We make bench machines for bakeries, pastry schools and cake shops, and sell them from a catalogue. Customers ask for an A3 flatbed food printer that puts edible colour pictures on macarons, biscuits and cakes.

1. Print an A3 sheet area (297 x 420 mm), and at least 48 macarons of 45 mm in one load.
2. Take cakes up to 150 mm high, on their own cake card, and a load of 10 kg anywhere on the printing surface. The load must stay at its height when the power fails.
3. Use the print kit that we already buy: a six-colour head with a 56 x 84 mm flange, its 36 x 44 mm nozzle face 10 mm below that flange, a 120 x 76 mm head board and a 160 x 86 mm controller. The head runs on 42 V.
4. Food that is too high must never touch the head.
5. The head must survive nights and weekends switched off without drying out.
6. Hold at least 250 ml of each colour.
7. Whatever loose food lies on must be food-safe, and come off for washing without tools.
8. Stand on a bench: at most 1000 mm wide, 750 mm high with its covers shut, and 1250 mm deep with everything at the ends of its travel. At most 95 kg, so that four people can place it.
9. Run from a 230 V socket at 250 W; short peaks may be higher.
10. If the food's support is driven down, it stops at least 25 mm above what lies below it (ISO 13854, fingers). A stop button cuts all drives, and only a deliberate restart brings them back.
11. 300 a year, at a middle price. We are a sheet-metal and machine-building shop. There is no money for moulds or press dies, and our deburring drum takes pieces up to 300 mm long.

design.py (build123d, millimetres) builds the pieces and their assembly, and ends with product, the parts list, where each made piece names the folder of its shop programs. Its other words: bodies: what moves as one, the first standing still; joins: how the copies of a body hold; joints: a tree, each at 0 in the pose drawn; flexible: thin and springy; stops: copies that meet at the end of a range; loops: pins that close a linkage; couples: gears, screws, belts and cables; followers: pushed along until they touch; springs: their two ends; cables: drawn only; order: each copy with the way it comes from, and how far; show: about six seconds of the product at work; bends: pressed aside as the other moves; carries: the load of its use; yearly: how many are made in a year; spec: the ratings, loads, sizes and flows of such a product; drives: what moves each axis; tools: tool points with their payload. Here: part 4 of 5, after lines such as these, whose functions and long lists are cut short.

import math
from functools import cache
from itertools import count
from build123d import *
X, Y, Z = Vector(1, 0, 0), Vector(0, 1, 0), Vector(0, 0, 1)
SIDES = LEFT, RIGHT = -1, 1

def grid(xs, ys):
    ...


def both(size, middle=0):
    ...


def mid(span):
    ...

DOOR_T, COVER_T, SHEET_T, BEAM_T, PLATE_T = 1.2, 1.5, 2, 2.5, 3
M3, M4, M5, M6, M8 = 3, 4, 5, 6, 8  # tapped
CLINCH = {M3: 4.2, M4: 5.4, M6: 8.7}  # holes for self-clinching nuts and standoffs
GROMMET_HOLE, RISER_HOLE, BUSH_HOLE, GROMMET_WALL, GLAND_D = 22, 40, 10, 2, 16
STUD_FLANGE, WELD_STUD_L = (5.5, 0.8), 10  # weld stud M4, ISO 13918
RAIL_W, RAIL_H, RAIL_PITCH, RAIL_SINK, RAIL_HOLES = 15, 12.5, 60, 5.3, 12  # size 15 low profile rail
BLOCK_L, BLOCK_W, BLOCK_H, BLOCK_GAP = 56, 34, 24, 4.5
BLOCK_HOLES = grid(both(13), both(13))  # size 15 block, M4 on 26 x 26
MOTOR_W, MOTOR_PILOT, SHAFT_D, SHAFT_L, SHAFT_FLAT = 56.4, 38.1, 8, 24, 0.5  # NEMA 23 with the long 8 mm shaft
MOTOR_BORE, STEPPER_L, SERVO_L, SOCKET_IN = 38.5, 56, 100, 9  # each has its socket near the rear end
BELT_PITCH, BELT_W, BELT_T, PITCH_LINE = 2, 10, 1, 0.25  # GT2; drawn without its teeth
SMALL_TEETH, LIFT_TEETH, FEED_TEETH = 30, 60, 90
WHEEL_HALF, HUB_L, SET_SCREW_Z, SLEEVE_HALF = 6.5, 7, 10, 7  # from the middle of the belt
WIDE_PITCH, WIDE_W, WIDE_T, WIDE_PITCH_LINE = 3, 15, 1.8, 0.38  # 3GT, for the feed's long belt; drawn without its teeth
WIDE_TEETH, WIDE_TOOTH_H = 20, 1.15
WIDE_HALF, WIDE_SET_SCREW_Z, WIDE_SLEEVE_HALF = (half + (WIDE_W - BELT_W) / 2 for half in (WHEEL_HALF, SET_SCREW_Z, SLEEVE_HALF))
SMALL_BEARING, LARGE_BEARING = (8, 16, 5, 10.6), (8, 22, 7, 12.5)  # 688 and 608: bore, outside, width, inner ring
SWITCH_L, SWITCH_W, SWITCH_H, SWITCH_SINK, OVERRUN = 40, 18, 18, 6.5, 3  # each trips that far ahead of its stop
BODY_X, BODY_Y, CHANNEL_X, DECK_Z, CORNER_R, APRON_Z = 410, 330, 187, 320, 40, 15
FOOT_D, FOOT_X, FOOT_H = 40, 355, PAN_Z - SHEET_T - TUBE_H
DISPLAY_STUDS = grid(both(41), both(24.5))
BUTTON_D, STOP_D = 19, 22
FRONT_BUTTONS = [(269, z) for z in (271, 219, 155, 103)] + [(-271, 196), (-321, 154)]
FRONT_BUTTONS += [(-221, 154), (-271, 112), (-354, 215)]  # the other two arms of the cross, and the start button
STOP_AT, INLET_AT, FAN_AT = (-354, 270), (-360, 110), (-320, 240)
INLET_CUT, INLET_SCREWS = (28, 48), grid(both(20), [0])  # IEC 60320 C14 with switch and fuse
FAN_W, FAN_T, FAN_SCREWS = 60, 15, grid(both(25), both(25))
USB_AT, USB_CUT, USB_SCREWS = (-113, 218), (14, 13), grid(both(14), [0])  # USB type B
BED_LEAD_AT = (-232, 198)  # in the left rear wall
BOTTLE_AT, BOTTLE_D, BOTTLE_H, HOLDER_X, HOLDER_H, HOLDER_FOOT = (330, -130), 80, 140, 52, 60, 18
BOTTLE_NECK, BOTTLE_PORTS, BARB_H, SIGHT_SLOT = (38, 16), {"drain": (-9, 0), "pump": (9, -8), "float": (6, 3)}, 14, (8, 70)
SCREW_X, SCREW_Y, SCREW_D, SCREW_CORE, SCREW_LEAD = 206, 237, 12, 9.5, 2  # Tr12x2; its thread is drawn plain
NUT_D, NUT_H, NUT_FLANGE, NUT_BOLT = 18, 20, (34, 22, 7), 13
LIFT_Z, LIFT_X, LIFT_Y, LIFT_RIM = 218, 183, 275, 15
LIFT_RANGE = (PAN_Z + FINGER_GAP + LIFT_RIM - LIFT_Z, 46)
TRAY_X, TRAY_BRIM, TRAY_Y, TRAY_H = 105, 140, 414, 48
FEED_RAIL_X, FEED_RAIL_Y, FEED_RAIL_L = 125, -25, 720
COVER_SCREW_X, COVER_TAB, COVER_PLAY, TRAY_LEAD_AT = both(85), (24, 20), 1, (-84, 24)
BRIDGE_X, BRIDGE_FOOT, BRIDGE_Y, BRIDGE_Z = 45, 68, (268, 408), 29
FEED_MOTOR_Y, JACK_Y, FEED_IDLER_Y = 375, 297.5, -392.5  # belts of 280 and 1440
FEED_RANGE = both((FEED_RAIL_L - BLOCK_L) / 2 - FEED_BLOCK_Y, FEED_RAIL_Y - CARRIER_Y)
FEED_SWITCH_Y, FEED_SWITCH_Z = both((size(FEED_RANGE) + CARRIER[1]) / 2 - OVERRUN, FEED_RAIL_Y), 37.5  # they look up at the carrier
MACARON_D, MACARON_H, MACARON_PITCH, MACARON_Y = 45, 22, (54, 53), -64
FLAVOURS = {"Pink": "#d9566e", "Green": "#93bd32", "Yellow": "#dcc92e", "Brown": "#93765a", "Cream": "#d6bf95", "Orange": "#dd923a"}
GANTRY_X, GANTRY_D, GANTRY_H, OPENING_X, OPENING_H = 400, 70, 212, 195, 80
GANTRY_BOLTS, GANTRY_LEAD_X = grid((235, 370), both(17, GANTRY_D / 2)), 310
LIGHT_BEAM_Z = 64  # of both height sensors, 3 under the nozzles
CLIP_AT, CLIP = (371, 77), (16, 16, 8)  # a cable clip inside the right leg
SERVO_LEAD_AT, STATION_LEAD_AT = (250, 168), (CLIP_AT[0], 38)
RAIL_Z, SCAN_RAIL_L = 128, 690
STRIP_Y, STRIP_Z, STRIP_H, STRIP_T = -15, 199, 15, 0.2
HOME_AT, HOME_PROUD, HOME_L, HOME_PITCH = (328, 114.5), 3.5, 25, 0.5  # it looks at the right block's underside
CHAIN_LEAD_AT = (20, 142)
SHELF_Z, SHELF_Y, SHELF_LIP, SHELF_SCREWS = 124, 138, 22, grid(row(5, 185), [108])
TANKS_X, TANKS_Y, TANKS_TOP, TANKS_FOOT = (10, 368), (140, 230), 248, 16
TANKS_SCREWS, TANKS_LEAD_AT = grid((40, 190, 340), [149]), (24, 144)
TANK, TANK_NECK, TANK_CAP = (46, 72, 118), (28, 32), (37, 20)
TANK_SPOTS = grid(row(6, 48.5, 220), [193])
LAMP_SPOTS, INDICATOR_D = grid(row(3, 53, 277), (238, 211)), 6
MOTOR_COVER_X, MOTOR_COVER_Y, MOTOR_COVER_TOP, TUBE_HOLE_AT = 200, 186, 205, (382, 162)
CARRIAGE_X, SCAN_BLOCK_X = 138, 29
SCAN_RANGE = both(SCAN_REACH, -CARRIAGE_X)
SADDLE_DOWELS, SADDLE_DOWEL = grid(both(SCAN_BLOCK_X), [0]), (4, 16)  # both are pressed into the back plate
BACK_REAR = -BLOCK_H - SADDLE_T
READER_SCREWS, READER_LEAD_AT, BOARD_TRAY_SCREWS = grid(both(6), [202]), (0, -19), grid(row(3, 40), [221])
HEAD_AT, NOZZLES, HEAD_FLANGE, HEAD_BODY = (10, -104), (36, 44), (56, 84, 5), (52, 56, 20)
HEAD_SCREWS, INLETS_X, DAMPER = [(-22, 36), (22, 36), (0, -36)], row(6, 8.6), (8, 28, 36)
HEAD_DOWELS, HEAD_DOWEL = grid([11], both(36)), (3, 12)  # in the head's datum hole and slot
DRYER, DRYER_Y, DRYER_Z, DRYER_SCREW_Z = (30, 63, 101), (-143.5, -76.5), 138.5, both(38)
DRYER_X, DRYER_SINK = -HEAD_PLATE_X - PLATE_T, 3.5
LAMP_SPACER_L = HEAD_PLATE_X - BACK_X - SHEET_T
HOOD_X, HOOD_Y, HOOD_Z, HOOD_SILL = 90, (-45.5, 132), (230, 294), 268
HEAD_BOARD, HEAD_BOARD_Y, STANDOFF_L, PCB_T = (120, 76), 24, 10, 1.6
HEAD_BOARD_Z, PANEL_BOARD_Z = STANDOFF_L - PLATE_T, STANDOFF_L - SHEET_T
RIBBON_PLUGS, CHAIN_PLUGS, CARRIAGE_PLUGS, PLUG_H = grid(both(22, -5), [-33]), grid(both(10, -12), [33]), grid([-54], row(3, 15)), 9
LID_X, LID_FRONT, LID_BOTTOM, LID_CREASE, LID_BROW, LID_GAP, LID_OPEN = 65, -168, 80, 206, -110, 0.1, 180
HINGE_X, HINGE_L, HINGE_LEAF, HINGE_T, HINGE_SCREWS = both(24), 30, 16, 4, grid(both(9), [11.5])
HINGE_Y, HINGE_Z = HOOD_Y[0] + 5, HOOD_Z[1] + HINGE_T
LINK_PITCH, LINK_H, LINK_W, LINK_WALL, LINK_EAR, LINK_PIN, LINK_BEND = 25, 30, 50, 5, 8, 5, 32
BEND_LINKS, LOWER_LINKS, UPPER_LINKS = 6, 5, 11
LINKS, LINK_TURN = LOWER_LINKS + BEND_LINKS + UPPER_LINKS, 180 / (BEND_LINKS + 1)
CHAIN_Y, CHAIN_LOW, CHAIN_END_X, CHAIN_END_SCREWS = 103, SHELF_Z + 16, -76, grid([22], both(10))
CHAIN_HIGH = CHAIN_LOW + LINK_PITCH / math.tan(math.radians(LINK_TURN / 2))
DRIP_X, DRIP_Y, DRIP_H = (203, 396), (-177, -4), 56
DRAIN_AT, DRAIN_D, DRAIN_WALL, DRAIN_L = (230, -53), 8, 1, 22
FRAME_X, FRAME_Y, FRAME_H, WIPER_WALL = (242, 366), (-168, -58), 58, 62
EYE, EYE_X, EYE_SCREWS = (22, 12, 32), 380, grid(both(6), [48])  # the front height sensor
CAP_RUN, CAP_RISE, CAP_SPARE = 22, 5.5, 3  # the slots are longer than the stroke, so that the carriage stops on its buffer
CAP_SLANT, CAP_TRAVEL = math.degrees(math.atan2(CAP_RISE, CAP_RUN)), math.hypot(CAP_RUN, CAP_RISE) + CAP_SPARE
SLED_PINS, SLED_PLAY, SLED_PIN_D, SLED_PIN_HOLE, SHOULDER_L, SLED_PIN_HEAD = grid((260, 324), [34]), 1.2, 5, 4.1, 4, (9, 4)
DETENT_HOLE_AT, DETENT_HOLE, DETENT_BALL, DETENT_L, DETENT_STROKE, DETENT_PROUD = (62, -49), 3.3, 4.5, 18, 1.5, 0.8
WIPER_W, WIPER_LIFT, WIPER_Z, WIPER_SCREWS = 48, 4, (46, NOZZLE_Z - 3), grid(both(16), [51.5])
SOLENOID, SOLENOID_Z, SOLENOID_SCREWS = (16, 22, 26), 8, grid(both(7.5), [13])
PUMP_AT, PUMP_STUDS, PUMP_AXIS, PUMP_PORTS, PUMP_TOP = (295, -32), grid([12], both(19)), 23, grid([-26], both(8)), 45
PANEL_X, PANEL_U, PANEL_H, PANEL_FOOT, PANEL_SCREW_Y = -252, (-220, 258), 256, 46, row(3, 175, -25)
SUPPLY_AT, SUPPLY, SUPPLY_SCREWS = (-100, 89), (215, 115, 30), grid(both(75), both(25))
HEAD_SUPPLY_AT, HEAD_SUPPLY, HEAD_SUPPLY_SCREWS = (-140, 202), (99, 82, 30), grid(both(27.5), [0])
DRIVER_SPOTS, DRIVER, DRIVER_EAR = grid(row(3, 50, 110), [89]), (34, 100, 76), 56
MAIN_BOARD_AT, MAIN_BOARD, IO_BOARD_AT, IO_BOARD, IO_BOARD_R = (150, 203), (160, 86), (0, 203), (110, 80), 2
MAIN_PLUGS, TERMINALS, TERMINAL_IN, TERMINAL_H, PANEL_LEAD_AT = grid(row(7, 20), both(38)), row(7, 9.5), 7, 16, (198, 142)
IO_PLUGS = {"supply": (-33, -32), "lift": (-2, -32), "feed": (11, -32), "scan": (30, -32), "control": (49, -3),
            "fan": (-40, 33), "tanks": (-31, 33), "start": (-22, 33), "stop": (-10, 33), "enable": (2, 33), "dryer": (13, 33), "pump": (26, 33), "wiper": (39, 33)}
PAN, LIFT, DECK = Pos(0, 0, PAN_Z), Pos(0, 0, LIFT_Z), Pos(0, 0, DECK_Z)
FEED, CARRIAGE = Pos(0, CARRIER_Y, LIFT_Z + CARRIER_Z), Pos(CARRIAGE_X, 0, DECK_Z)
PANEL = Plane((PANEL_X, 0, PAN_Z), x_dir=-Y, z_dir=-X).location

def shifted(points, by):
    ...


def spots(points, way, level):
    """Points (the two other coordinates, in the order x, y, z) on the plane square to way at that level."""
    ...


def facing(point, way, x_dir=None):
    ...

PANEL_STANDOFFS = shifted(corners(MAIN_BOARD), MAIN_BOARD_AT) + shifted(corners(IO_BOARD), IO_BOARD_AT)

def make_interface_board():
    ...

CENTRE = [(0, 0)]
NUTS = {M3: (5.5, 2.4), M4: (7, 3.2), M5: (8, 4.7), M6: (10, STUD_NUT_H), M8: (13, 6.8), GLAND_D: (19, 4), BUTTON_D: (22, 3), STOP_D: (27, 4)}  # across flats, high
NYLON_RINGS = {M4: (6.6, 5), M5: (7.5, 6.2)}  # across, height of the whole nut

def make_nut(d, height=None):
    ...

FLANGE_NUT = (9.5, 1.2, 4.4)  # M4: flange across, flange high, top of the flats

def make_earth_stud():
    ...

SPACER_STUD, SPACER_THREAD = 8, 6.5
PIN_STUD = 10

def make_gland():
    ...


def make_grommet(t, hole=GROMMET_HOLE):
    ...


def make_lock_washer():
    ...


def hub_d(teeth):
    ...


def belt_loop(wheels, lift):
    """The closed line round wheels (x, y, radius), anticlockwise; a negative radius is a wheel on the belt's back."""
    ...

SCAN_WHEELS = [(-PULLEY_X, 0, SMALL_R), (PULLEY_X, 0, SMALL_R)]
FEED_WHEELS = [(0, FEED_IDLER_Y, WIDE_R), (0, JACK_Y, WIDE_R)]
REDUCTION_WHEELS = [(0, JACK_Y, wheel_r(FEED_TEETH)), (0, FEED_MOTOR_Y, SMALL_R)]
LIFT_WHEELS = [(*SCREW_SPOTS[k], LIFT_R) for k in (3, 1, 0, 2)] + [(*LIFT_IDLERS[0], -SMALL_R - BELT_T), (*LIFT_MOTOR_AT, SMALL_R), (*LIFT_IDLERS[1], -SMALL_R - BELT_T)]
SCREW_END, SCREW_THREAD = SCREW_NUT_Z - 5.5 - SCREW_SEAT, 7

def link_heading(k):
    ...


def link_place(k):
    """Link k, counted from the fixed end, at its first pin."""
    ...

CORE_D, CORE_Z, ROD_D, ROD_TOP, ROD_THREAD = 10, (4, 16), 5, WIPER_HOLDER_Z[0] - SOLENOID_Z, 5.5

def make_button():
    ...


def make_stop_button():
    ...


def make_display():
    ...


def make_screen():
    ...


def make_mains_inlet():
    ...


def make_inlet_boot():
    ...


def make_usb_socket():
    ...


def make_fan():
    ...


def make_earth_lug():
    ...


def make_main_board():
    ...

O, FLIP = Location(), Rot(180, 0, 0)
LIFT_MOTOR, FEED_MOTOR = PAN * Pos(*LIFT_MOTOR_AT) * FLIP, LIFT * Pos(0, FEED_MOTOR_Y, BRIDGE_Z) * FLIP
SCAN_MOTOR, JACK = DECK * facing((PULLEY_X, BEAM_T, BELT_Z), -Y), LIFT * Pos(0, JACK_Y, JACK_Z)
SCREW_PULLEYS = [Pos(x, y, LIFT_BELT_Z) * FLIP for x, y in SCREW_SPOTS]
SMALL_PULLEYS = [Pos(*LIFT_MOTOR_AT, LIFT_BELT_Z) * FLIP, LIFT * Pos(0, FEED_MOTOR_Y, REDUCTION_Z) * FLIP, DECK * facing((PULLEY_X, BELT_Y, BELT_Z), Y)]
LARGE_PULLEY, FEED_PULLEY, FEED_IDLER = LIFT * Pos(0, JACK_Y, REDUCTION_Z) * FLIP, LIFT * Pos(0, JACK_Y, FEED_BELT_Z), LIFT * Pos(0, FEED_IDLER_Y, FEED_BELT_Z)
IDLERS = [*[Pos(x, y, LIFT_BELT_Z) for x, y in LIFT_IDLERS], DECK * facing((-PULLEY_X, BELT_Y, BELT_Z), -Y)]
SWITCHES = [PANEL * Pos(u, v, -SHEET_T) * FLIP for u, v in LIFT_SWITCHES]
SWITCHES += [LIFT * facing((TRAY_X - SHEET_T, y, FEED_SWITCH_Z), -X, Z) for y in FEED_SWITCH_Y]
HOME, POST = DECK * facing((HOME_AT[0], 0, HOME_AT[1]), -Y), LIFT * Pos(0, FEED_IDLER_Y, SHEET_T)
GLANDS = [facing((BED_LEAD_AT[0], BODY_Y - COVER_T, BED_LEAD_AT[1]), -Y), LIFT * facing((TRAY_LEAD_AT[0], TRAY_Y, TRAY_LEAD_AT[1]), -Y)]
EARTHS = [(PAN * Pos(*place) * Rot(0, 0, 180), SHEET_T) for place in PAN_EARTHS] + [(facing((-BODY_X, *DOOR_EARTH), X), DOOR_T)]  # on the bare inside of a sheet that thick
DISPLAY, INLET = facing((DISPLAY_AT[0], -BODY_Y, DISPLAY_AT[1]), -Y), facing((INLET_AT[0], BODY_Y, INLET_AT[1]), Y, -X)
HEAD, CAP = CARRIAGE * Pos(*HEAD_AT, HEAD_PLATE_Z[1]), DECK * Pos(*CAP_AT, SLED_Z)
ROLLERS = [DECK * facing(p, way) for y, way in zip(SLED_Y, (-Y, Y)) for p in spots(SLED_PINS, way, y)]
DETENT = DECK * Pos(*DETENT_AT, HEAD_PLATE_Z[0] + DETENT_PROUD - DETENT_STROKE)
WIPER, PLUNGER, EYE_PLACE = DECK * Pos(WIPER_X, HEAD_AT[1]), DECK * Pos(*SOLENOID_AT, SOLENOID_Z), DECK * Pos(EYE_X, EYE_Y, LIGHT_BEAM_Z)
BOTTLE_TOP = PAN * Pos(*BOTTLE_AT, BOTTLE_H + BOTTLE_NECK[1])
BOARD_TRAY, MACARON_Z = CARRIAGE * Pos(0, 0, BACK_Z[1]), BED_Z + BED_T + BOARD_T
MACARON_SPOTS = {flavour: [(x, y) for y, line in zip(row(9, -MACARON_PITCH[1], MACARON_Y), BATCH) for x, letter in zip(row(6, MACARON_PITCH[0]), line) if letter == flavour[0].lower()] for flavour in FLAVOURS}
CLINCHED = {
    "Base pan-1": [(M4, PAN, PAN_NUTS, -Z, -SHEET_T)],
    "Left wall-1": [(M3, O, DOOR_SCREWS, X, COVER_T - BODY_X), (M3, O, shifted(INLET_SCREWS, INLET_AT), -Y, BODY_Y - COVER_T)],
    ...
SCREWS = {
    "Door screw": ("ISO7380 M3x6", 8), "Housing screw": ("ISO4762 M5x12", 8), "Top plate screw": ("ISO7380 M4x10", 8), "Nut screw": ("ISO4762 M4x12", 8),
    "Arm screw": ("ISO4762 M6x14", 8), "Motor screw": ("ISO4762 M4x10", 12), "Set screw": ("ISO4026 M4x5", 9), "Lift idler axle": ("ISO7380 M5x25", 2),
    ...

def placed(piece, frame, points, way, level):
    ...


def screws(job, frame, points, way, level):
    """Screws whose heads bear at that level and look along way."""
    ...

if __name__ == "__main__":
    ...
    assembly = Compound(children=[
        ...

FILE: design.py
        PANEL * Pos(*MAIN_BOARD_AT, PANEL_BOARD_Z) * make_main_board(),  # Main board-1
        PANEL * Pos(*IO_BOARD_AT, PANEL_BOARD_Z) * make_interface_board(),  # Interface board-1
        *screws("Board screw", PANEL, PANEL_STANDOFFS, Z, PANEL_BOARD_Z + PCB_T),  # Board screw
        DISPLAY * make_display(),  # Display-1
        DISPLAY * make_screen(),  # Screen-1
        *placed(make_nut(M3), DISPLAY, DISPLAY_STUDS, -Z, -COVER_T),  # Display nut
        *placed(make_button(), O, FRONT_BUTTONS, -Y, -BODY_Y),  # Button
        *placed(make_nut(BUTTON_D), O, FRONT_BUTTONS, Y, COVER_T - BODY_Y),  # Button nut
        *placed(make_stop_button(), O, [STOP_AT], -Y, -BODY_Y),  # Stop button
        *placed(make_nut(STOP_D), O, [STOP_AT], Y, COVER_T - BODY_Y),  # Stop button nut
        INLET * make_mains_inlet(),  # Mains inlet-1
        INLET * make_inlet_boot(),  # Inlet boot-1
        *screws("Inlet screw", INLET, INLET_SCREWS, Z, 3),  # Inlet screw
        *placed(make_fan(), O, [FAN_AT], -Y, BODY_Y - COVER_T),  # Fan
        *screws("Fan screw", O, shifted(FAN_SCREWS, FAN_AT), Y, BODY_Y),  # Fan screw
        *placed(make_usb_socket(), O, [USB_AT], -X, -BODY_X),  # Data socket
        *screws("Socket screw", O, shifted(USB_SCREWS, USB_AT), -X, -BODY_X - DOOR_T),  # Socket screw
        *[place * Pos(0, 0, -t) * make_earth_stud() for place, t in EARTHS],  # Earth stud
        *[place * make_lock_washer() for place, _ in EARTHS],  # Toothed washer
        *[place * Pos(0, 0, 0.5) * make_earth_lug() for place, _ in EARTHS],  # Earth lug
        *[place * Pos(0, 0, 1.5) * make_nut(M4) for place, _ in EARTHS],  # Earth nut
        *[place * make_gland() for place in GLANDS],  # Cable gland
        *[place * Pos(0, 0, -t) * FLIP * make_nut(GLAND_D) for place, t in zip(GLANDS, (COVER_T, SHEET_T))],  # Gland nut
        *placed(make_grommet(SHEET_T), DECK, [CHAIN_LEAD_AT, SERVO_LEAD_AT], -Y, GANTRY_D),  # Grommet
        *placed(make_grommet(SHEET_T), PANEL, [PANEL_LEAD_AT], -Z, 0),  # Grommet
        *placed(make_grommet(SHEET_T, RISER_HOLE), DECK, grid(both(GANTRY_LEAD_X), [GANTRY_D / 2]), -Z, 0),  # Deck grommet
        *placed(make_grommet(BEAM_T), DECK, [STATION_LEAD_AT], Y, 0),  # Beam grommet
        *placed(make_grommet(COVER_T), DECK, [STATION_LEAD_AT], -Y, DRIP_Y[1]),  # Thin grommet
        *placed(make_grommet(COVER_T), DECK, [TUBE_HOLE_AT], -Z, MOTOR_COVER_TOP),  # Thin grommet
        *placed(make_grommet(COVER_T, BUSH_HOLE), DECK, [TANKS_LEAD_AT], Y, TANKS_Y[0]),  # Lamp grommet
        *placed(make_grommet(PLATE_T, BUSH_HOLE), BOARD_TRAY, [READER_LEAD_AT], -Z, 0),  # Reader grommet
    ])


# The product's list
BLUE, WHITE, BLACK, ZINC, ALLOY, STEEL = "#14469c paint", "#e4e7ea paint", "black paint", "zinc steel", "aluminium", "stainless steel"
DC01, S235, AL6061, SS304 = "steel DC01", "mild steel S235", "aluminium 6061-T6", "stainless steel 304"
MADE = {
    **dict.fromkeys(["Base pan", "Left wall", "Right wall", "Left deck", "Right deck", "Tray stay", "Left door", "Right door", "Feed tray", "Front plate", "Rear plate", "Feed cover"], (DC01, WHITE)),
    **dict.fromkeys(["Cross tube", "Top bearing plate", "Lift plate", "Lift arm", "Nut bar"], (S235, WHITE)),
    **dict.fromkeys(["Gantry beam", "Gantry back", "Idler fork", "Strip bracket", "Strip clamp", "Rear shelf", "Motor cover", "Tank housing", "Hood", "Lid", "Station box"], (DC01, BLUE)),
    **dict.fromkeys(["Gantry hatch", "Tank divider"], (DC01, BLUE)),
    **dict.fromkeys(["Rail bar", "Gantry foot", "Idler anchor"], (S235, BLUE)),
    **dict.fromkeys(["Screw guard", "Bottle holder", "Electronics tray", "Drive bridge", "Left cheek", "Right cheek"], (DC01, ZINC)),
    **dict.fromkeys(["Bed carrier", "Clamp jaw", "Feed clamp jaw", "Post foot", "Bearing cap", "Motor strip"], (S235, ZINC)),
    **dict.fromkeys(["Bearing housing", "Jack housing", "Jack spacer", "Idler post", "Belt clamp", "Feed belt clamp", "Bed", "Saddle", "Back plate", "Head plate", "Pulley spacer"], (AL6061, ALLOY)),
    **dict.fromkeys(["Drip tray", "Drain spigot", "Station frame", "Cap sled"], (SS304, BLACK)),
    **dict.fromkeys(["Lamp plate", "Wiper holder", "Wiper strip", "Sled spring"], (SS304, STEEL)),
    **dict.fromkeys(["Board tray", "Rating plate"], ("aluminium 5052-H32", ALLOY)), "Sled roller": ("acetal (POM)", "black plastic"),
    "Jack shaft": ("stainless steel 303", STEEL), "Placing board": ("HDPE", "#ece8ee plastic"), "Wiper blade": ("silicone", "black rubber"), "Interface board": ("FR4", "green plastic"),
}
PITCHES = {M3: 0.5, M4: 0.7, M5: 0.8, M6: 1, M8: 1.25, GLAND_D: 1.5, BUTTON_D: 1, STOP_D: 1.5, TANK_NECK[0]: 3, BOTTLE_NECK[0]: 3}
PLASTIC = "black plastic"


def threads(d, points, way, level, length, male=False, pitch=None):
    return [{"male": male, "d": d, "pitch": pitch or PITCHES[d], "from": list(p), "to": list(Vector(p) + way * length)} for p in spots(points, way, level)]


def bought(name, material, finish, grams, thread_list=(), **more):
    return {"bought": name, "material": material, "finish": finish, "grams": grams, "threads": list(thread_list), **more}


def pulley(teeth, bore, grams, profile="GT2", screw_z=SET_SCREW_Z):
    return bought(f"{profile} pulley {teeth} teeth, bore {bore}", AL6061, ALLOY, grams, threads(M4, [(0, screw_z)], X, bore / 2, (hub_d(teeth) - bore) / 2))


def belt(wheels, profile="GT2", pitch=BELT_PITCH, pitch_line=PITCH_LINE, width=BELT_W, t=BELT_T):
    length = round(belt_loop(wheels, pitch_line).outer_wire().length / pitch) * pitch
    return bought(f"closed {profile} timing belt {length} x {width}", "rubber", "black rubber", round(length * width * t / 700))


WIDE_PROFILE = f"3GT ({WIDE_PITCH} mm pitch)"
WIDE_IDLER = f"flanged {WIDE_PROFILE} idler {WIDE_TEETH} teeth with ball bearings, bore 5"
STEPPER, SERVO = "stepper motor NEMA 23, 2.8 A, 1.2 N m, shaft 8 x 24 with a flat", "servo motor NEMA 23, 24 V 100 W, 0.32 N m, with encoder, shaft 8 x 24 with a flat"
SCAN_GUIDE, FEED_GUIDE = (f"linear guide size 15, rail {length} with two sealed ball blocks" for length in (SCAN_RAIL_L, FEED_RAIL_L))
LEAD_SCREW, IDLER, HINGE = "lead screw Tr12x2 with turned ends and bronze nut", "flanged belt idler with ball bearings, bore 5", "stainless torque hinge 30 x 30, 0.8 N m"
CHAIN, INK_TANK, INK_CAP, LCD = "drag chain 25 x 40, R 45, with end brackets and tie combs", "ink tank 330 ml, filled, with vented cap, dip tube and float switch", "sprung print head cap with pad, 5 N at 1 mm", "display module 128 x 64, 5 V 0.5 W"
MAIN_PSU, HEAD_PSU = (f"enclosed power supply 110 to 230 V, {output}, with terminal cover" for output in ("24 V 14.6 A 350 W", "42 V 1.1 A 50 W"))
C14, WASTE = "IEC C14 inlet with switch, 6.3 A slow fuse and insulating boot, 250 V 10 A", "waste ink bottle 600 ml, vented cap with two hose barbs and float switch"
PUSH_SOLENOID, BALL_PLUNGER = "sealed push solenoid 24 V 6 W, stroke 4, 3 N, with return spring", "stainless spring ball plunger M8 x 18, stroke 1.5, 7 to 14 N"
BLOCK_THREADS = threads(M4, BLOCK_HOLES, -Z, BLOCK_H, 7)
BOUGHT = {
    "Foot": bought("rubber foot 40 x 16 with M6 stud", "rubber", "black rubber", 30, threads(M6, CENTRE, Z, FOOT_H, 10, True)),
    **{f"{job} {ring} ring": {"bought": name} for job, name in (("Large", "BEARING 608"), ("Small", "BEARING 688")) for ring in ("outer", "inner")},
    **{job: {"bought": name} for job, name in {
        "Axle nut": "ISO7040 M5", "Sled nut": "ISO10511 M4", "Stud nut": "ISO4032 M6", "Earth nut": "ISO4032 M4", "Display nut": "ISO4032 M3", "Lock nut": "ISO4032 M3",
        "Sensor nut": "ISO4035 M5x0.5", "Gantry washer": "ISO7089 M6", "Standoff": f"STANDOFF M3x{STANDOFF_L}", "Earth stud": "STUD M4x8",
        "Plunger nut": "ISO4032 M3", "Foot nut": "ISO4035 M8", "Detent nut": "ISO4035 M8", "Saddle dowel": "ISO2338 {}x{}".format(*SADDLE_DOWEL), "Head dowel": "ISO2338 {}x{}".format(*HEAD_DOWEL),
        "Cable gland": f"GLAND M{GLAND_D}", **{f"M{d} clinch nut": f"CLINCH M{d}" for d in CLINCH}}.items()},
    "Gland nut": bought("gland lock nut M16x1.5", "PA6", PLASTIC, 1, threads(GLAND_D, CENTRE, Z, 0, NUTS[GLAND_D][1])),
    "Weld stud": bought("weld stud M4x10, ISO 13918", SS304, STEEL, 1, threads(M4, CENTRE, Z, STUD_FLANGE[1], WELD_STUD_L - STUD_FLANGE[1], True)),
    "Station nut": bought("nylon-insert flange nut M4", SS304, STEEL, 1.5, threads(M4, CENTRE, Z, 0, FLANGE_NUT[1] + NYLON_RINGS[M4][1])),
    "Drive rivet": bought("grooved drive rivet 2 x 4, ISO 8746", SS304, STEEL, 0.2),
    "Lamp spacer": bought("hexagon standoff M4 x 8, male and female", "brass C360", "nickel", 3, threads(M4, CENTRE, -Z, 0, SPACER_STUD, True) + threads(M4, CENTRE, -Z, LAMP_SPACER_L, SPACER_THREAD)),
    "Board pin": bought("taper-nosed locating pin 8 with M5 stud", SS304, STEEL, 5, threads(M5, CENTRE, -Z, 0, PIN_STUD, True)),
    "Cable clip": bought("screw-on cable clip 9 with M3 insert", "PA6", PLASTIC, 2, threads(M3, CENTRE, Y, 0, 4.5)),
    "Lead screw": bought(LEAD_SCREW, SS304, STEEL, 215, threads(M8, CENTRE, Z, SCREW_END, SCREW_THREAD, True)),
    "Lead nut": bought(LEAD_SCREW, "phosphor bronze", "brass", 55, threads(M4, grid(both(NUT_BOLT), [0]), -Z, 0, NUT_FLANGE[2])),
    "Stop collar": bought("slit clamp collar 12", AL6061, ALLOY, 12),
    "Lift pulley": pulley(LIFT_TEETH, LARGE_BEARING[0], 45), "Small pulley": pulley(SMALL_TEETH, SHAFT_D, 12), "Large pulley": pulley(FEED_TEETH, SHAFT_D, 95),
    "Feed pulley": pulley(WIDE_TEETH, SHAFT_D, 14, WIDE_PROFILE, WIDE_SET_SCREW_Z),

    "Stepper case": bought(STEPPER, S235, BLACK, 540), "Stepper rotor": bought(STEPPER, "steel C45", "steel", 160),
    "Servo case": bought(SERVO, S235, BLACK, 830), "Servo rotor": bought(SERVO, "steel C45", "steel", 170),
    "Idler wheel": bought(IDLER, AL6061, ALLOY, 8), "Idler sleeve": bought(IDLER, "bearing steel 100Cr6", "steel", 5),
    "Feed idler wheel": bought(WIDE_IDLER, AL6061, ALLOY, 9), "Feed idler sleeve": bought(WIDE_IDLER, "bearing steel 100Cr6", "steel", 7),
    "Lift belt": belt(LIFT_WHEELS), "Reduction belt": belt(REDUCTION_WHEELS), "Scan belt": belt(SCAN_WHEELS),
    "Feed belt": belt(FEED_WHEELS, WIDE_PROFILE, WIDE_PITCH, WIDE_PITCH_LINE, WIDE_W, WIDE_T),
    "Feed rail": bought(FEED_GUIDE, "hardened shaft steel", "steel", 900), "Feed block": bought(FEED_GUIDE, "bearing steel 100Cr6", "steel", 150, BLOCK_THREADS),
    "Scan rail": bought(SCAN_GUIDE, "hardened shaft steel", "steel", 860), "Scan block": bought(SCAN_GUIDE, "bearing steel 100Cr6", "steel", 150, BLOCK_THREADS),
    "Buffer": bought("rubber buffer 20 x 18 on a steel sleeve", "rubber", "black rubber", 7),
    **{f"{axis} switch": bought(f"inductive proximity sensor 18 x 18, 24 V, range 5, {face} sensing", "PBT-GF30", PLASTIC, 25) for axis, face in (("Lift", "top"), ("Feed", "end"))},
    "Home sensor": bought("inductive proximity sensor M5, 24 V, range 1.5", SS304, STEEL, 4, threads(M5, CENTRE, -Z, HOME_PROUD, HOME_L, True, HOME_PITCH)),
    "Beam sensor": bought("through-beam light sensor M6, 24 V", SS304, STEEL, 8, threads(M6, CENTRE, -Z, 0, 20, True)),
    "Height sensor": bought("sealed laser distance switch 24 V, class 1, range 600", "PBT-GF30", PLASTIC, 20, threads(M3, shifted(EYE_SCREWS, (0, -LIGHT_BEAM_Z)), Y, -EYE[1] / 2, 6)),
    "Encoder strip": bought("encoder strip 180 lines an inch, 15 wide", "PET", "#39415a plastic", 3, flexible=True),
    "Strip reader": bought("optical strip sensor 5 V", "PC", PLASTIC, 8, threads(M3, shifted(READER_SCREWS, (0, -STRIP_Z)), Y, 0, 6)),
    "Level lamp": bought("snap-in LED indicator 6, red, 24 V 0.2 W", "PC", "#ff2038 plastic", 2),
    "Ink tank": bought(INK_TANK, "HDPE", "#2b262c plastic", 260, threads(TANK_NECK[0], CENTRE, -Z, TANK[2] + TANK_NECK[1], 16, True)),
    "Tank cap": bought(INK_TANK, "PP", PLASTIC, 18, threads(TANK_NECK[0], CENTRE, -Z, 0, 16)),
    "Chain start": bought(CHAIN, "PA6-GF30", PLASTIC, 12), "Chain link": bought(CHAIN, "PA6-GF30", PLASTIC, 11), "Chain end": bought(CHAIN, "PA6-GF30", PLASTIC, 12),
    "Drying lamp": bought("LED drying lamp 24 V 15 W with fan and dimmer", AL6061, "#26262a paint", 220),
    "Print head": bought("piezo print head, 6 channels, 42 V 15 W", "PPS-GF40", PLASTIC, 90), "Damper": bought("ink damper with filter and self-sealing valve", "PP", "white plastic", 8),
    "Head board": bought("head driver board of the print kit, 42 V 5 W", "FR4", "green plastic", 110), "Main board": bought("main controller board of the print kit, 24 V 5 W", "FR4", "green plastic", 120),
    **{name: bought(HINGE, SS304, STEEL, 14, threads(M3, [(x, way * y) for x, y in HINGE_SCREWS], -Z, 0, HINGE_T)) for name, way in (("Hood leaf", 1), ("Lid leaf", -1))},
    "Sled pin": bought("shoulder screw 5 x 4, M4", SS304, STEEL, 3, threads(M4, CENTRE, -Z, 0, 8, True)),
    "Detent body": bought(BALL_PLUNGER, "stainless steel 303", STEEL, 4, threads(M8, CENTRE, Z, -DETENT_L, DETENT_L - 1, True)), "Detent ball": bought(BALL_PLUNGER, SS304, STEEL, 0.4),
    "Cap": bought(INK_CAP, "rubber EPDM", "black rubber", 35), "Cap pad": bought(INK_CAP, "foam", "white plastic", 1),
    "Solenoid case": bought(PUSH_SOLENOID, S235, BLACK, 45, threads(M3, SOLENOID_SCREWS, -X, SOLENOID[0] / 2, 6)),
    "Solenoid plunger": bought(PUSH_SOLENOID, "stainless steel 430", STEEL, 10, threads(M3, CENTRE, Z, ROD_TOP, ROD_THREAD, True)),
    "Pump": bought("peristaltic ink pump 24 V 5 W on its foot", "PA6-GF30", PLASTIC, 130),
    "Waste bottle": bought(WASTE, "HDPE", "white plastic", 55, threads(BOTTLE_NECK[0], CENTRE, -Z, BOTTLE_H + BOTTLE_NECK[1], 12, True)),
    "Bottle cap": bought(WASTE, "PP", PLASTIC, 15, threads(BOTTLE_NECK[0], CENTRE, -Z, 0, 12)),
    "Main supply": bought(MAIN_PSU, "aluminium 5052-H32", ALLOY, 760, threads(M4, SUPPLY_SCREWS, Z, 0, 5)), "Main terminal cover": bought(MAIN_PSU, "PC V0", PLASTIC, 4),
    "Head supply": bought(HEAD_PSU, "aluminium 5052-H32", ALLOY, 230, threads(M3, HEAD_SUPPLY_SCREWS, Z, 0, 5)), "Head terminal cover": bought(HEAD_PSU, "PC V0", PLASTIC, 4),
    "Stepper driver": bought("stepper driver 24 V 4.2 A, with enable input", AL6061, BLACK, 230),
    "Servo driver": bought("servo driver 24 V, 6 A and 18 A peak in the winding, with enable input and dynamic brake", AL6061, BLACK, 250),
    "Display": bought(LCD, "ABS", PLASTIC, 60, threads(M3, DISPLAY_STUDS, -Z, 0, 7, True)), "Screen": bought(LCD, "glass", "#1f3cff plastic", 10),
    "Button": bought("push button 19, 24 V 2 A", SS304, STEEL, 22, threads(BUTTON_D, CENTRE, -Z, 0, 16, True)),
    "Button nut": bought("panel nut M19x1", SS304, STEEL, 3, threads(BUTTON_D, CENTRE, Z, 0, NUTS[BUTTON_D][1])),
    "Stop button": bought("latching stop button 22, two normally closed contacts, 24 V 3 A", "PA6", "red plastic", 35, threads(STOP_D, CENTRE, -Z, 0, 16, True)),
    "Stop button nut": bought("panel nut M22x1.5", "PA6", PLASTIC, 2, threads(STOP_D, CENTRE, Z, 0, NUTS[STOP_D][1])),
    "Mains inlet": bought(C14, "PA6 V0", PLASTIC, 35), "Inlet boot": bought(C14, "rubber", "black rubber", 14),
    "Fan": bought("fan 60 x 15, 24 V 2 W", "PBT-GF30", PLASTIC, 35, threads(M3, FAN_SCREWS, Z, 0, FAN_T)),
    "Data socket": bought("USB B panel socket", "PVC", PLASTIC, 15, threads(M3, USB_SCREWS, -Z, 0, 8)),
    "Earth lug": bought("ring terminal M4", "copper", "tin", 1), "Toothed washer": bought("toothed lock washer DIN 6798 A4.3", "spring steel", ZINC, 0.1),
    **{name: bought(f"cable grommet {hole} x {t}", "rubber", "black rubber", hole / 20) for name, hole, t in (
        ("Grommet", GROMMET_HOLE, SHEET_T), ("Thin grommet", GROMMET_HOLE, COVER_T), ("Beam grommet", GROMMET_HOLE, BEAM_T),
        ("Deck grommet", RISER_HOLE, SHEET_T), ("Lamp grommet", BUSH_HOLE, COVER_T), ("Reader grommet", BUSH_HOLE, PLATE_T))},
    **{f"{flavour} macaron": bought(f"macaron {MACARON_D}", "sugar", f"{colour} paint", 16, prop=True) for flavour, colour in FLAVOURS.items()},
    **{job: {"bought": name} for job, (name, _) in SCREWS.items()},
}


def some(name, first, last=None):
    return [f"{name}-{k}" for k in range(first, (last or first) + 1)]


def one(*names):
    return [f"{name}-1" for name in names]


def every(*jobs):
    return [copy for job in jobs for copy in some(job, 1, SCREWS[job][1])]


def put(copies, way, travel=40):
    return {"put": copies, "from": list(way), "travel": travel}


def along(copies, *moves):
    return {"put": copies, "path": [list(move) for move in moves]}


def laid(copies, how="wound"):
    return {"put": copies, "in_place": how}


def group(name, first, *steps):
    return {"group": name, "steps": [{"put": first}, *steps]}


def at(frame, *point):
    return list((frame * Pos(*point)).position)


def number_clinch_nuts():
    """For each sheet, the nuts on each of its faces and the way that they look."""
    numbers = {d: count(1) for d in CLINCH}
    return {sheet: [([f"M{d} clinch nut-{next(numbers[d])}" for _ in places], Plane(frame * facing((0, 0, 0), way)).z_dir) for d, frame, places, way, _ in sites]
            for sheet, sites in CLINCHED.items()}


def with_nuts(copies):
    return copies + [nut for copy in copies for nuts, _ in CLINCH_NUTS.get(copy, ()) for nut in nuts]


CLINCH_NUTS = number_clinch_nuts()
MACARONS = [copy for flavour in FLAVOURS for copy in some(f"{flavour} macaron", 1, len(MACARON_SPOTS[flavour]))]
SCREW_NUMBERS, LINK_NUMBERS = range(1, 5), range(1, LINKS + 1)
COLLARS = {1: ["Stop collar-1", "Stop collar-3"], 3: ["Stop collar-2", "Stop collar-4"]}  # above and below the nuts of the two front screws
BODIES = {
    "frame": one("Base pan"),
    "lift": with_nuts(one("Lift plate", "Feed tray", "Front plate", "Rear plate", "Drive bridge", "Jack housing", "Reduction belt", "Feed belt", "Post foot", "Idler post", "Feed cover"))
    + every("Nut screw", "Arm screw", "Tray screw", "Feed rail screw", "Bridge screw", "Jack screw", "Post screw", "Post foot screw", "Feed idler axle", "Cover screw", "End screw")
    + some("Lift arm", 1, 4) + some("Lead nut", 1, 4) + some("Feed rail", 1, 2) + some("Buffer", 1, 4) + some("Buffer screw", 1, 4) + some("Large outer ring", 5, 6)
    + some("Motor screw", 5, 8) + some("Motor strip", 3, 4) + some("Nut bar", 1, 2) + some("Feed switch", 1, 2) + some("Switch screw", 5, 8) + ["Stepper case-2", "Feed idler sleeve-1", "Cable gland-2", "Gland nut-2"],
    "bed": one("Bed carrier", "Feed belt clamp", "Feed clamp jaw", "Bed", "Placing board") + every("Carrier screw", "Feed clamp screw", "Levelling stud")
    + some("Board pin", 1, 2) + some("Feed block", 1, 4) + some("Jaw screw", 1, 2) + some("Stud nut", 1, 12) + MACARONS,
    "carriage": with_nuts(one("Saddle", "Back plate", "Strip reader", "Board tray", "Left cheek", "Right cheek", "Head plate", "Lamp plate", "Print head", "Head board", "Hood", "Chain end"))
    + every("Saddle screw", "Scan clamp screw", "Reader screw", "Board tray screw", "Cheek screw", "Head plate screw", "Spacer screw", "Lamp plate screw", "Lamp screw", "Head screw", "Hood screw")
    + some("Scan block", 1, 2) + some("Jaw screw", 3, 4) + some("Lamp spacer", 1, 3) + some("Drying lamp", 1, 2) + some("Damper", 1, 6) + some("Standoff", 1, 4) + some("Saddle dowel", 1, 2) + some("Head dowel", 1, 2)
    + some("Board screw", 1, 4) + some("Hood leaf", 1, 2) + some("Hinge screw", 1, 4) + some("Chain screw", 3, 4) + one("Belt clamp", "Clamp jaw", "Reader grommet"),
    "lid": one("Lid") + some("Lid leaf", 1, 2) + some("Hinge screw", 5, 8),
    "sled": with_nuts(one("Cap sled", "Cap", "Cap pad")) + some("Sled pin", 1, 4) + some("Sled nut", 1, 4) + every("Cap screw"),
    **{f"roller {k}": [f"Sled roller-{k}"] for k in range(1, 5)},
    "detent": one("Detent ball"),
    "wiper": with_nuts(one("Wiper holder", "Solenoid plunger", "Plunger nut", "Wiper blade", "Wiper strip")) + every("Wiper screw"),
    **{f"screw {k}": [f"{name}-{k}" for name in ("Lead screw", "Large inner ring", "Small inner ring", "Pulley spacer", "Lift pulley", "Foot nut", "Set screw")] + COLLARS.get(k, []) for k in SCREW_NUMBERS},
    "lift rotor": ["Stepper rotor-1", "Small pulley-1", "Set screw-5"],
    "feed rotor": ["Stepper rotor-2", "Small pulley-2", "Set screw-6"],
    "jack shaft": one("Jack shaft", "Jack spacer", "Large pulley", "Feed pulley") + some("Large inner ring", 5, 6) + some("Set screw", 8, 9),
    "scan rotor": ["Servo rotor-1", "Small pulley-3", "Set screw-7"],
    **{f"idler {k}": [f"Idler wheel-{k}"] for k in range(1, 4)},
    "feed idler": one("Feed idler wheel"),
    **{f"link {k}": [f"Chain link-{k}"] for k in LINK_NUMBERS},
}
JOINS = [
    # MAG stitch welds, ground flush where they show
    *[[copy, "Base pan-1", "weld"] for copy in some("Cross tube", 1, 2) + one("Left wall", "Right wall")],
    ["Left deck-1", "Left wall-1", "weld"], ["Right deck-1", "Right wall-1", "weld"], ["Tray stay-1", "Left deck-1", "weld"],
    *[[copy, "Feed tray-1", "weld"] for copy in one("Front plate", "Rear plate") + some("Nut bar", 1, 2)],
    *[[copy, "Gantry beam-1", "weld"] for copy in some("Gantry foot", 1, 2) + one("Rail bar", "Gantry back")],
    # The spigot is TIG welded all round; the studs are shot on, and leave the floor whole
    *[[copy, "Drip tray-1", "weld"] for copy in one("Drain spigot") + some("Weld stud", 1, 8)],
    *[[nut, sheet, "press"] for sheet in CLINCHED for nut in with_nuts([sheet])[1:]],
    *[[f"Earth stud-{k}", sheet, "press"] for k, sheet in enumerate(one("Base pan", "Base pan", "Left door"), 1)],
    *[[f"Standoff-{k}", "Board tray-1" if k <= 4 else "Electronics tray-1", "press"] for k in range(1, 13)],
    *[[f"{ring}-{k}", f"{seat}-{k}", "press"] for k in SCREW_NUMBERS for ring, seat in
      (("Large outer ring", "Bearing housing"), ("Small outer ring", "Top bearing plate"), ("Large inner ring", "Lead screw"), ("Small inner ring", "Lead screw"))],
    *[[f"Large {ring} ring-{k}", seat, "press"] for k in (5, 6) for ring, seat in (("outer", "Jack housing-1"), ("inner", "Jack shaft-1"))],
    *[[collar, f"Lead screw-{k}", "clamp"] for k in COLLARS for collar in COLLARS[k]],
    *[[copy, "Back plate-1", "press"] for copy in some("Saddle dowel", 1, 2)], ["Saddle dowel-1", "Saddle-1", "press"],
    *[[copy, "Head plate-1", "press"] for copy in some("Head dowel", 1, 2)],
    *[[copy, "Left deck-1", "press"] for copy in some("Drive rivet", 1, 4)],
    *[[copy, "Print head-1", "press"] for copy in some("Damper", 1, 6)],
    *[[copy, "Tank housing-1", "snap"] for copy in some("Level lamp", 1, 6)],
    *[[copy, "Rear shelf-1", "rests"] for copy in some("Ink tank", 1, 6)], ["Waste bottle-1", "Base pan-1", "rests"],
    ["Placing board-1", "Bed-1", "rests"], *[[copy, "Placing board-1", "rests"] for copy in MACARONS],
]


def joint(name, kind, on, point, axis, moves=None, **more):
    return {"name": name, "type": kind, "on": on, "moves": moves or name, "at": point, "axis": list(axis), **more}


def link_bend(k, rolled=0):
    """The angle at the first pin of link k (from 1) when the loop has rolled so many links toward the fixed end."""
    return LINK_TURN * (0 <= k - 1 - LOWER_LINKS + rolled <= BEND_LINKS)


def carriage_at(rolled):
    """The carriage runs on by two link pitches while the chain's loop rolls by one link; two of its pins are left to find their own angle."""
    return {"scan": 2 * LINK_PITCH * rolled, **{f"link {k}": link_bend(k, rolled) - link_bend(k) for k in LINK_NUMBERS if k not in (1, LINKS - 3)}}


PARKED = round(SCAN_RANGE[1] / (2 * LINK_PITCH))
SCAN_DEGREES_PER_MM, FEED_DEGREES_PER_MM = 360 / (SMALL_TEETH * BELT_PITCH), 360 / (WIDE_TEETH * WIDE_PITCH)
JOINTS = [
    # The controller raises the bed only while the home sensor sees the carriage parked, 10 mm at a time with a stroke of the feed between.
    # The two height sensors, ahead of the head and behind it, then sweep the whole bed; whichever is cut first ends the rise, or stops a print.
    joint("lift", "slide", "frame", at(LIFT, 0, 0, 0), Z, range=list(LIFT_RANGE), after=carriage_at(PARKED)),
    joint("feed", "slide", "lift", at(FEED, 0, 0, 0), Y, "bed", range=list(FEED_RANGE)),
    joint("scan", "slide", "frame", at(CARRIAGE, 0, -RAIL_H / 2, RAIL_Z), X, "carriage", range=list(SCAN_RANGE)),
    joint("lid", "hinge", "carriage", at(CARRIAGE, 0, HINGE_Y, HINGE_Z), -X, range=[0, LID_OPEN], holds_by=one("Hood leaf", "Lid leaf")),  # wide open, it lies past centre on its leaves
    joint("cap", "slide", "frame", at(DECK, mid([x for x, _ in SLED_PINS]), mid(FRAME_Y), SLED_PINS[0][1]), Vector(CAP_RUN, 0, CAP_RISE).normalized(), "sled", range=[0, CAP_TRAVEL]),
    *[joint(f"roller {k}", "hinge", "sled", at(place, 0, 0, SHOULDER_L / 2), Y) for k, place in enumerate(ROLLERS, 1)],
    joint("detent", "slide", "frame", at(DETENT, 0, 0, 0), Z, range=[-DETENT_STROKE, 0]),
    joint("wiper", "slide", "frame", at(PLUNGER, 0, 0, mid(CORE_Z)), Z, range=[0, WIPER_LIFT]),
    *[joint(f"screw {k}", "hinge", "frame", at(place, 0, 0, 0), Z) for k, place in enumerate(SCREW_PULLEYS, 1)],
    *[joint(name, "hinge", on, at(place, 0, 0, 0), axis) for name, on, place, axis in zip(
        ("lift rotor", "feed rotor", "scan rotor", "idler 1", "idler 2", "idler 3", "jack shaft", "feed idler"),
        ("frame", "lift", "frame", "frame", "frame", "frame", "lift", "lift"), SMALL_PULLEYS + IDLERS + [FEED_PULLEY, FEED_IDLER], (Z, Z, Y, Z, Z, Y, Z, Z))],
    *[joint(f"link {k}", "hinge", f"link {k - 1}" if k > 1 else "frame", at(link_place(k - 1), 0, 0, 0), Y, limp=True, range=[-link_bend(k), LINK_BEND - link_bend(k)]) for k in LINK_NUMBERS],
]


def belted(follows, drive, wheel, driver, band, **more):
    return {"follows": follows, "drive": drive, "between": [wheel, driver], "belt": f"{band} belt-1", **more}


COUPLES = [
    {"follows": "screw 1", "drive": "lift", "ratio": -360 / SCREW_LEAD, "between": one("Lead screw", "Lead nut"), "unit": True},
    *[belted(f"screw {k}", "screw 1", f"Lift pulley-{k}", "Lift pulley-1", "Lift") for k in (2, 3, 4)],
    belted("lift rotor", "screw 1", "Small pulley-1", "Lift pulley-1", "Lift"),
    *[belted(f"idler {k}", "lift rotor", f"Idler wheel-{k}", "Small pulley-1", "Lift", crossed=True) for k in (1, 2)],
    belted("jack shaft", "feed", "Feed pulley-1", "Feed belt clamp-1", "Feed", ratio=FEED_DEGREES_PER_MM),
    belted("feed idler", "jack shaft", "Feed idler wheel-1", "Feed pulley-1", "Feed"),
    belted("feed rotor", "jack shaft", "Small pulley-2", "Large pulley-1", "Reduction"),
    belted("scan rotor", "scan", "Small pulley-3", "Belt clamp-1", "Scan", ratio=-SCAN_DEGREES_PER_MM),
    belted("idler 3", "scan rotor", "Idler wheel-3", "Small pulley-3", "Scan"),
]


# Cable ways
CABLE_BEND = 3.5  # diameters
GREY_LEAD, BLACK_LEAD, WHITE_LEAD, RED_LEAD, EARTH_LEAD = "grey rubber", "black rubber", "white plastic", "red plastic", "#7fb21e plastic"


def point(frame, *place):
    return (frame * Pos(*place)).position


def cable(d, finish, *legs, carried=()):
    """Each leg is a body and the corners of a way that is fixed to it; between two legs the cable hangs free, or is carried by the chain."""
    ways = []
    for body, *places in legs:
        places = [Vector(p) for p in places]
        headings = [(b - a).normalized() for a, b in zip(places, places[1:])]
        stations = [(places[0], headings[0])]
        for corner, before, after in zip(places[1:], headings, headings[1:]):
            setback = CABLE_BEND * d * math.tan(math.radians(before.get_angle(after)) / 2)
            stations += [(corner - before * setback, before), (corner + after * setback, after)]
        ways.append([(body, *station) for station in stations + [(places[-1], headings[-1])]])
    return {"d": d, "finish": finish, "through": [[body, list(p), list(heading)] for body, p, heading in sum(ways[1:], [*ways[0], *carried])]}


def lead(d, finish, *places):
    return cable(d, finish, ("frame", *places))


def stub(socket, reach):
    """A socket on the electronics tray, and the corner that far out from the tray."""
    return [socket, Vector(PANEL_X - reach, socket.Y, socket.Z)]


def main_plug(k, reach, shift=0):
    return stub(point(PANEL * Pos(*MAIN_BOARD_AT) * Pos(*MAIN_PLUGS[k]), shift, 0, PANEL_BOARD_Z + PLUG_H), reach)


def io_plug(name, reach):
    return stub(point(PANEL * Pos(*IO_BOARD_AT), *IO_PLUGS[name], PANEL_BOARD_Z + PCB_T), reach)


def driver_plug(k, pins, reach):
    return stub(point(PANEL * Pos(*DRIVER_SPOTS[k]), 3, {"power": -37, "motor": -15, "encoder": 14, "enable": 25, "steps": 37}[pins], DRIVER[2]), reach)


def terminal(place, case, k, reach):
    return stub(point(PANEL * Pos(*place), TERMINAL_IN - case[0] / 2, TERMINALS[k], TERMINAL_H), reach)


def riser(side, across, back, *heights):
    """Upright through the hole in a deck."""
    return [(side * GANTRY_LEAD_X + across, GANTRY_D / 2 + back, z) for z in heights]


def to_gantry(start, across, back, height):
    return [*start, *riser(LEFT, across, back, Vector(start[-1]).Z, DECK_Z + height)]


def to_right_cabinet(start, left, right, height, down_to):
    """Up through the left deck, along the gantry at that height, and down through the right deck."""
    return [*to_gantry(start, *left, height), *riser(RIGHT, *right, DECK_Z + height, down_to)]


def to_station(start, left, height, across, up, reach):
    """Along the gantry, down through the clip in its right leg, and forward through the grommets into the drip tray."""
    x, y, z = STATION_LEAD_AT[0] + across, BEAM_T + CLIP[1] - 6 + up, STATION_LEAD_AT[1] + 2 * up
    return [*to_gantry(start, *left, height), *(point(DECK, *p) for p in [(OPENING_X, GANTRY_D / 2 + left[1], height), (x, y, height), (x, y, z), (x, reach, z)])]


def in_chain(y):
    return [(f"link {k + 1}", point(link_place(k), LINK_PITCH / 2, y - CHAIN_Y, 0), X.rotate(Axis.Y, -link_heading(k))) for k in range(LINKS)]


def chain_cable(d, finish, y, before, after):
    start, end = (point(link_place(k), u, y - CHAIN_Y, 0) for k, u in ((0, -20), (LINKS, 20)))
    return cable(d, finish, ("frame", *before, start), ("carriage", end, *after), carried=in_chain(y))


def head_plug(place, rise=0):
    return point(BOARD_TRAY * Pos(0, HEAD_BOARD_Y), *place, HEAD_BOARD_Z + PLUG_H + rise)


def carriage_lead(d, y, plug, start, across, up):
    """From the cabinet through the gantry's back and the chain to the head board."""
    x, z, socket = CHAIN_LEAD_AT[0] + across, DECK_Z + CHAIN_LEAD_AT[1] + up, head_plug(plug, -2) + Y * 2
    return chain_cable(d, GREY_LEAD, y, [*start, (x, start[-1][1], z), (x, y, z)], [(socket.X, y, DECK_Z + CHAIN_HIGH), socket])


def bed_lead(d, finish, start, across, up, inside):
    """Through a gland in the left cabinet's back, and in a free loop to the gland of the feed tray."""
    (x, z), (u, v) = shifted([BED_LEAD_AT], (-across, up))[0], shifted([TRAY_LEAD_AT], (across, up))[0]
    corner, last = start[-1], BODY_Y - 45 - across
    return cable(d, finish, ("frame", *start, (corner.X, corner.Y, z), (corner.X, last, z), (x, last, z), (x, TRAY_Y + 10, z)),
                 ("lift", *(point(LIFT, *p) for p in [(u, TRAY_Y + 10, v), (u, inside[0], v), *inside[1:]])))


def button_tail(place, shift=0):
    return [Vector(place[0], y - BODY_Y, place[1] + shift) for y in (26, 44)]


def ink_tube(k):
    cap, damper = point(DECK, *TANK_SPOTS[k], TANK_TOP) + X * 7, point(HEAD, INLETS_X[k], 0, HEAD_BODY[2] + DAMPER[2] + 8)
    across, back, lane = (k % 3 - 1) * TUBE_PITCH, (k // 3 - 0.5) * TUBE_PITCH, CHAIN_Y + (k - 1.2) * TUBE_PITCH
    hole, low, high = point(DECK, *TUBE_HOLE_AT, TANK_TOP) + Vector(across, back), DECK_Z + SHELF_Z + 9 + back, DECK_Z + HOOD_Z[1] - 17
    rise = 19 + (hole - cap).length / 16
    arch = [cap + (hole - cap) * (1 - math.cos(a)) / 2 + Z * (2 + rise * math.sin(a)) for a in (math.pi * n / 8 for n in range(1, 8))]
    before = [cap, *arch, hole - Z * 10, (hole.X, hole.Y, low), (hole.X, lane, low), (0, lane, low)]
    after = [(CARRIAGE_X - 34, lane, DECK_Z + CHAIN_HIGH), (damper.X + 14, lane, high), (damper.X, damper.Y, high), damper]
    return chain_cable(4, BLACK_LEAD, lane, before, after)


def float_lead(k):
    cap, (x, z) = point(DECK, *TANK_SPOTS[k], TANK_TOP) - X * 7, LAMP_SPOTS[k]
    drop = x - 12 - 4 * (k % 2)
    return lead(1.5, WHITE_LEAD, cap, cap + Z * 10, (drop, LAMP_TAIL_Y, DECK_Z + TANKS_TOP + 14), (drop, LAMP_TAIL_Y, DECK_Z + z), (x - 2.5, LAMP_TAIL_Y, DECK_Z + z))


def dryer_lead(k):
    socket, plug = point(CARRIAGE, DRYER_X - DRYER[0] / 2, DRYER_Y[k] + 20, DRYER_Z + DRYER[2] / 2 + 8), CARRIAGE_PLUGS[k]
    x, y, z, top = socket.X + 14 - 6 * k, (HOOD_Y[0] + BACK_REAR) / 2 + 1, socket.Z + 18 - 10 * k, head_plug(plug, 22 + 6 * k)
    return cable(4, BLACK_LEAD, ("carriage", socket, (socket.X, socket.Y, z), (x, y, z + 18 * k), (x, y, top.Z), top, head_plug(plug)))


def ribbon(side, plug):
    socket, top = point(HEAD, side * 11, HEAD_BODY[1] / 2 - 3, HEAD_BODY[2] + 5), head_plug(plug, 20)
    return cable(0.5, WHITE_LEAD, ("carriage", head_plug(plug), top, (socket.X, socket.Y, top.Z), socket))


def lift_switch_lead(k):
    tail, hole = point(SWITCHES[k], -8, 0, 12), point(PANEL, *PANEL_LEAD_AT, 0) + Z * (6 * k - 3)
    return lead(3, GREY_LEAD, tail, (tail.X, hole.Y, tail.Z), (tail.X, hole.Y, hole.Z), stub(hole, 34 - 4 * k)[1], *main_plug(10, 34 - 4 * k, 4 - 8 * k)[::-1])


def feed_switch_lead(k):
    x, y, z, cross = TRAY_X - SHEET_T - SWITCH_H / 2, FEED_SWITCH_Y[k], 12, BRIDGE_Y[0] - 22 + 8 * k
    side = TRAY_LEAD_AT[0] + 5 * k
    return bed_lead(3, GREY_LEAD, main_plug(9, 132 + 5 * k, 8 * k - 4), 3.4 * k - 1.7, -2.3, [TRAY_Y - 30, (side, cross, z), (x, cross, z), (x, y, z), (x, y, FEED_SWITCH_Z - 8)])


def servo_lead(d, finish, pins, reach, rise, left, up):
    """Out through the gantry's back, to the socket under the motor cover."""
    start, height = driver_plug(2, pins, reach), SERVO_LEAD_AT[1] + up
    turn = [point(DECK, SERVO_LEAD_AT[0], y, height) for y in (GANTRY_D / 2 + left[1], SCAN_SOCKET.Y)]
    return lead(d, finish, *to_gantry([*start, start[1] + Z * rise], *left, height), *turn, SCAN_SOCKET + Z * up)


TUBE_PITCH, TANK_TOP, LAMP_TAIL_Y = 4.5, SHELF_Z + TANK[2] + TANK_NECK[1] + 8, TANKS_Y[0] + 9
LIFT_SOCKET, FEED_SOCKET, SCAN_SOCKET = (point(motor, -MOTOR_W / 2 - 4, 0, SOCKET_IN - length) for motor, length in ((LIFT_MOTOR, STEPPER_L), (FEED_MOTOR, STEPPER_L), (SCAN_MOTOR, SERVO_L)))
BEAM_TAILS, HOME_TAIL = [point(DECK, side * (OPENING_X + 20), GANTRY_D / 2, LIGHT_BEAM_Z) for side in SIDES], point(HOME, 0, 0, HOME_PROUD - HOME_L)
PUMP, SPIGOT, WASTE_WAY = DECK * Pos(*PUMP_AT, COVER_T), point(DECK, *DRAIN_AT, COVER_T - DRAIN_L), point(DECK, STATION_LEAD_AT[0], 0, STATION_LEAD_AT[1] + 5.5)
DRAIN_BARB, PUMP_BARB, FLOAT_TAIL = (point(BOTTLE_TOP, *port, z) for port, z in zip(BOTTLE_PORTS.values(), (BARB_H, BARB_H, 6)))
EYE_TAIL, SOLENOID_TAIL = point(EYE_PLACE, 7, 0, 5 - EYE[2]), point(PLUNGER, 0, SOLENOID[1] / 2, 8)
PUMP_IN, PUMP_OUT, PUMP_TAIL = *(point(PUMP, *port, PUMP_TOP) for port in PUMP_PORTS), point(PUMP, 32, 0, PUMP_AXIS)
NIPPLE, INLET_TAGS = point(CAP, 0, 0, -8), point(INLET, 0, 0, -26)
EARTH_TAG, BOND_TAG, DOOR_TAG = (point(place, 0, 16, 2.5) for place, _ in EARTHS)
STOP_TAIL, DISPLAY_TAIL = Vector(STOP_AT[0], 36 - BODY_Y, STOP_AT[1]), point(DISPLAY, -21, 0, -16)
USB_TAIL, FAN_TAIL, READER_TAIL = Vector(24 - BODY_X, *USB_AT), Vector(FAN_AT[0] + 27, BODY_Y - COVER_T - FAN_T, FAN_AT[1] + 18), point(CARRIAGE, *READER_LEAD_AT, STRIP_Z + 12)

LAST_LAMP, TANKS_HOLE = point(DECK, LAMP_SPOTS[-1][0], LAMP_TAIL_Y, LAMP_SPOTS[-1][1]), point(DECK, TANKS_LEAD_AT[0], LAMP_TAIL_Y, TANKS_LEAD_AT[1])
LEFT_BUTTONS, RIGHT_BUTTONS, START_BUTTON = [FRONT_BUTTONS[k] for k in (4, 5, 7, 6)], FRONT_BUTTONS[:4], FRONT_BUTTONS[-1]

# Rails: mains 110 to 230 V, 6 A at most, from the switched and fused inlet to both supplies; earth to its own stud in the base pan, and from a second stud to the left door.
#   24 V 14.6 A from the main supply to the interface board: 2 x 2.5 mm2, XT60 plug (30 A), 15 A fuse.  With everything on at its peak the rail carries 14.3 A.
#   24 V 1.6 A behind a 3 A fuse, for main board, fan, drying lamps and level lamps.
#   24 V 0.5 A behind a 1 A slow fuse and the second pole of the stop relay, for pump and wiper solenoid.
#   24 V 12.2 A for the drives, behind the first pole of that relay, for 30 A.  The drivers chop, so they draw power and not their windings' current:
#     scan servo at its peak, 18 A in 0.4 ohm and 100 N at 700 mm/s, 200 W or 8.5 A (XT60 plug); each stepper, 2.8 A a phase, 43 W or 1.8 A (VH plug, 10 A).
#   42 V 1.1 A from the head supply, by the main board and the head cable to the head board.  5 V 1 A from the main board, for display and strip reader.
# Stop: the relay holds itself in through the button's first contact, and stays out until the start button has charged the drivers through 15 ohm.
#   The second contact opens the enable line of all three drivers; the servo's then shorts its winding, which stops the carriage within 45 mm.
# Lift and feed steppers: a stepper driver each, 4 x 0.75 mm2.  Scan servo: servo driver, 4 x 1.5 mm2, and its encoder cable.
# Step and direction: main board to each driver.  No axis has a holding brake: the lift screws lock themselves, and a detent holds the parked carriage.
# Lift and feed switches, home sensor, both height sensors, the waste bottle's float, buttons, display and USB: main board.  Strip reader, print head and drying lamps: head board.
# Each tank's float lights its own level lamp.  Pump, wiper solenoid and drying lamps are switched by the interface board, at the main board's call; a full bottle stops the pump.
CABLES = [
    # Mains and earth
    lead(6, BLACK_LEAD, INLET_TAGS - Z * 11.5, *terminal(SUPPLY_AT, SUPPLY, 0, PANEL_X - INLET_AT[0])[::-1]),
    lead(6, BLACK_LEAD, *terminal(SUPPLY_AT, SUPPLY, 2, 60), *terminal(HEAD_SUPPLY_AT, HEAD_SUPPLY, 0, 60)[::-1]),
    lead(3, EARTH_LEAD, EARTH_TAG, EARTH_TAG - Y * 24, (EARTH_TAG.X, EARTH_TAG.Y - 24, INLET_TAGS.Z - 30), INLET_TAGS + Vector(0, -40, -5), INLET_TAGS - Z * 5),
    lead(3, EARTH_LEAD, BOND_TAG, BOND_TAG - Y * 60, (BOND_TAG.X, BOND_TAG.Y - 60, DOOR_TAG.Z + 60), DOOR_TAG + Z * 60, DOOR_TAG),
    # Low voltage
    lead(6, RED_LEAD, *terminal(SUPPLY_AT, SUPPLY, 5, 50), *io_plug("supply", 50)[::-1]),
    lead(4, RED_LEAD, *terminal(HEAD_SUPPLY_AT, HEAD_SUPPLY, 4, 44), main_plug(8, 44)[1] + Z * 46, *main_plug(8, 44)[::-1]),
    lead(4, GREY_LEAD, *io_plug("control", 46), *main_plug(0, 46)[::-1]),
    *[lead(5, RED_LEAD, *io_plug(axis, 96 + 5 * k), *driver_plug(k, "power", 96 + 5 * k)[::-1]) for k, axis in enumerate(("lift", "feed", "scan"))],
    *[lead(3, GREY_LEAD, *main_plug(2 + 2 * k, 90), *driver_plug(k, "steps", 90)[::-1]) for k in range(3)],
    lead(3, GREY_LEAD, *io_plug("enable", 92), *driver_plug(0, "enable", 92)[::-1]),
    *[lead(3, GREY_LEAD, *driver_plug(k, "enable", 88), *driver_plug(k + 1, "enable", 88)[::-1]) for k in range(2)],
    # Motors
    lead(5, BLACK_LEAD, *to_right_cabinet([*driver_plug(0, "motor", 136), driver_plug(0, "motor", 136)[1] + Z * 135], (-12, 0.5), (-11, 4), OPENING_H + 44, DECK_Z - 60),
         LIFT_SOCKET + Vector(-30, 0, 70), LIFT_SOCKET - X * 30, LIFT_SOCKET),
    bed_lead(5, BLACK_LEAD, driver_plug(1, "motor", 116), 0, 2, [FEED_MOTOR_Y, (TRAY_LEAD_AT[0], FEED_MOTOR_Y, FEED_SOCKET.Z - LIFT_Z), FEED_SOCKET - Z * LIFT_Z]),
    servo_lead(6, BLACK_LEAD, "motor", 126, 125, (-3, 11), -2.5), servo_lead(4, GREY_LEAD, "encoder", 112, 116, (5, 10), 3.5),
    # Sensors
    *map(lift_switch_lead, (0, 1)), *map(feed_switch_lead, (0, 1)),
    lead(3, GREY_LEAD, *to_gantry(main_plug(3, 54), 4, -6, HOME_AT[1]), HOME_TAIL + Y * 12, HOME_TAIL),
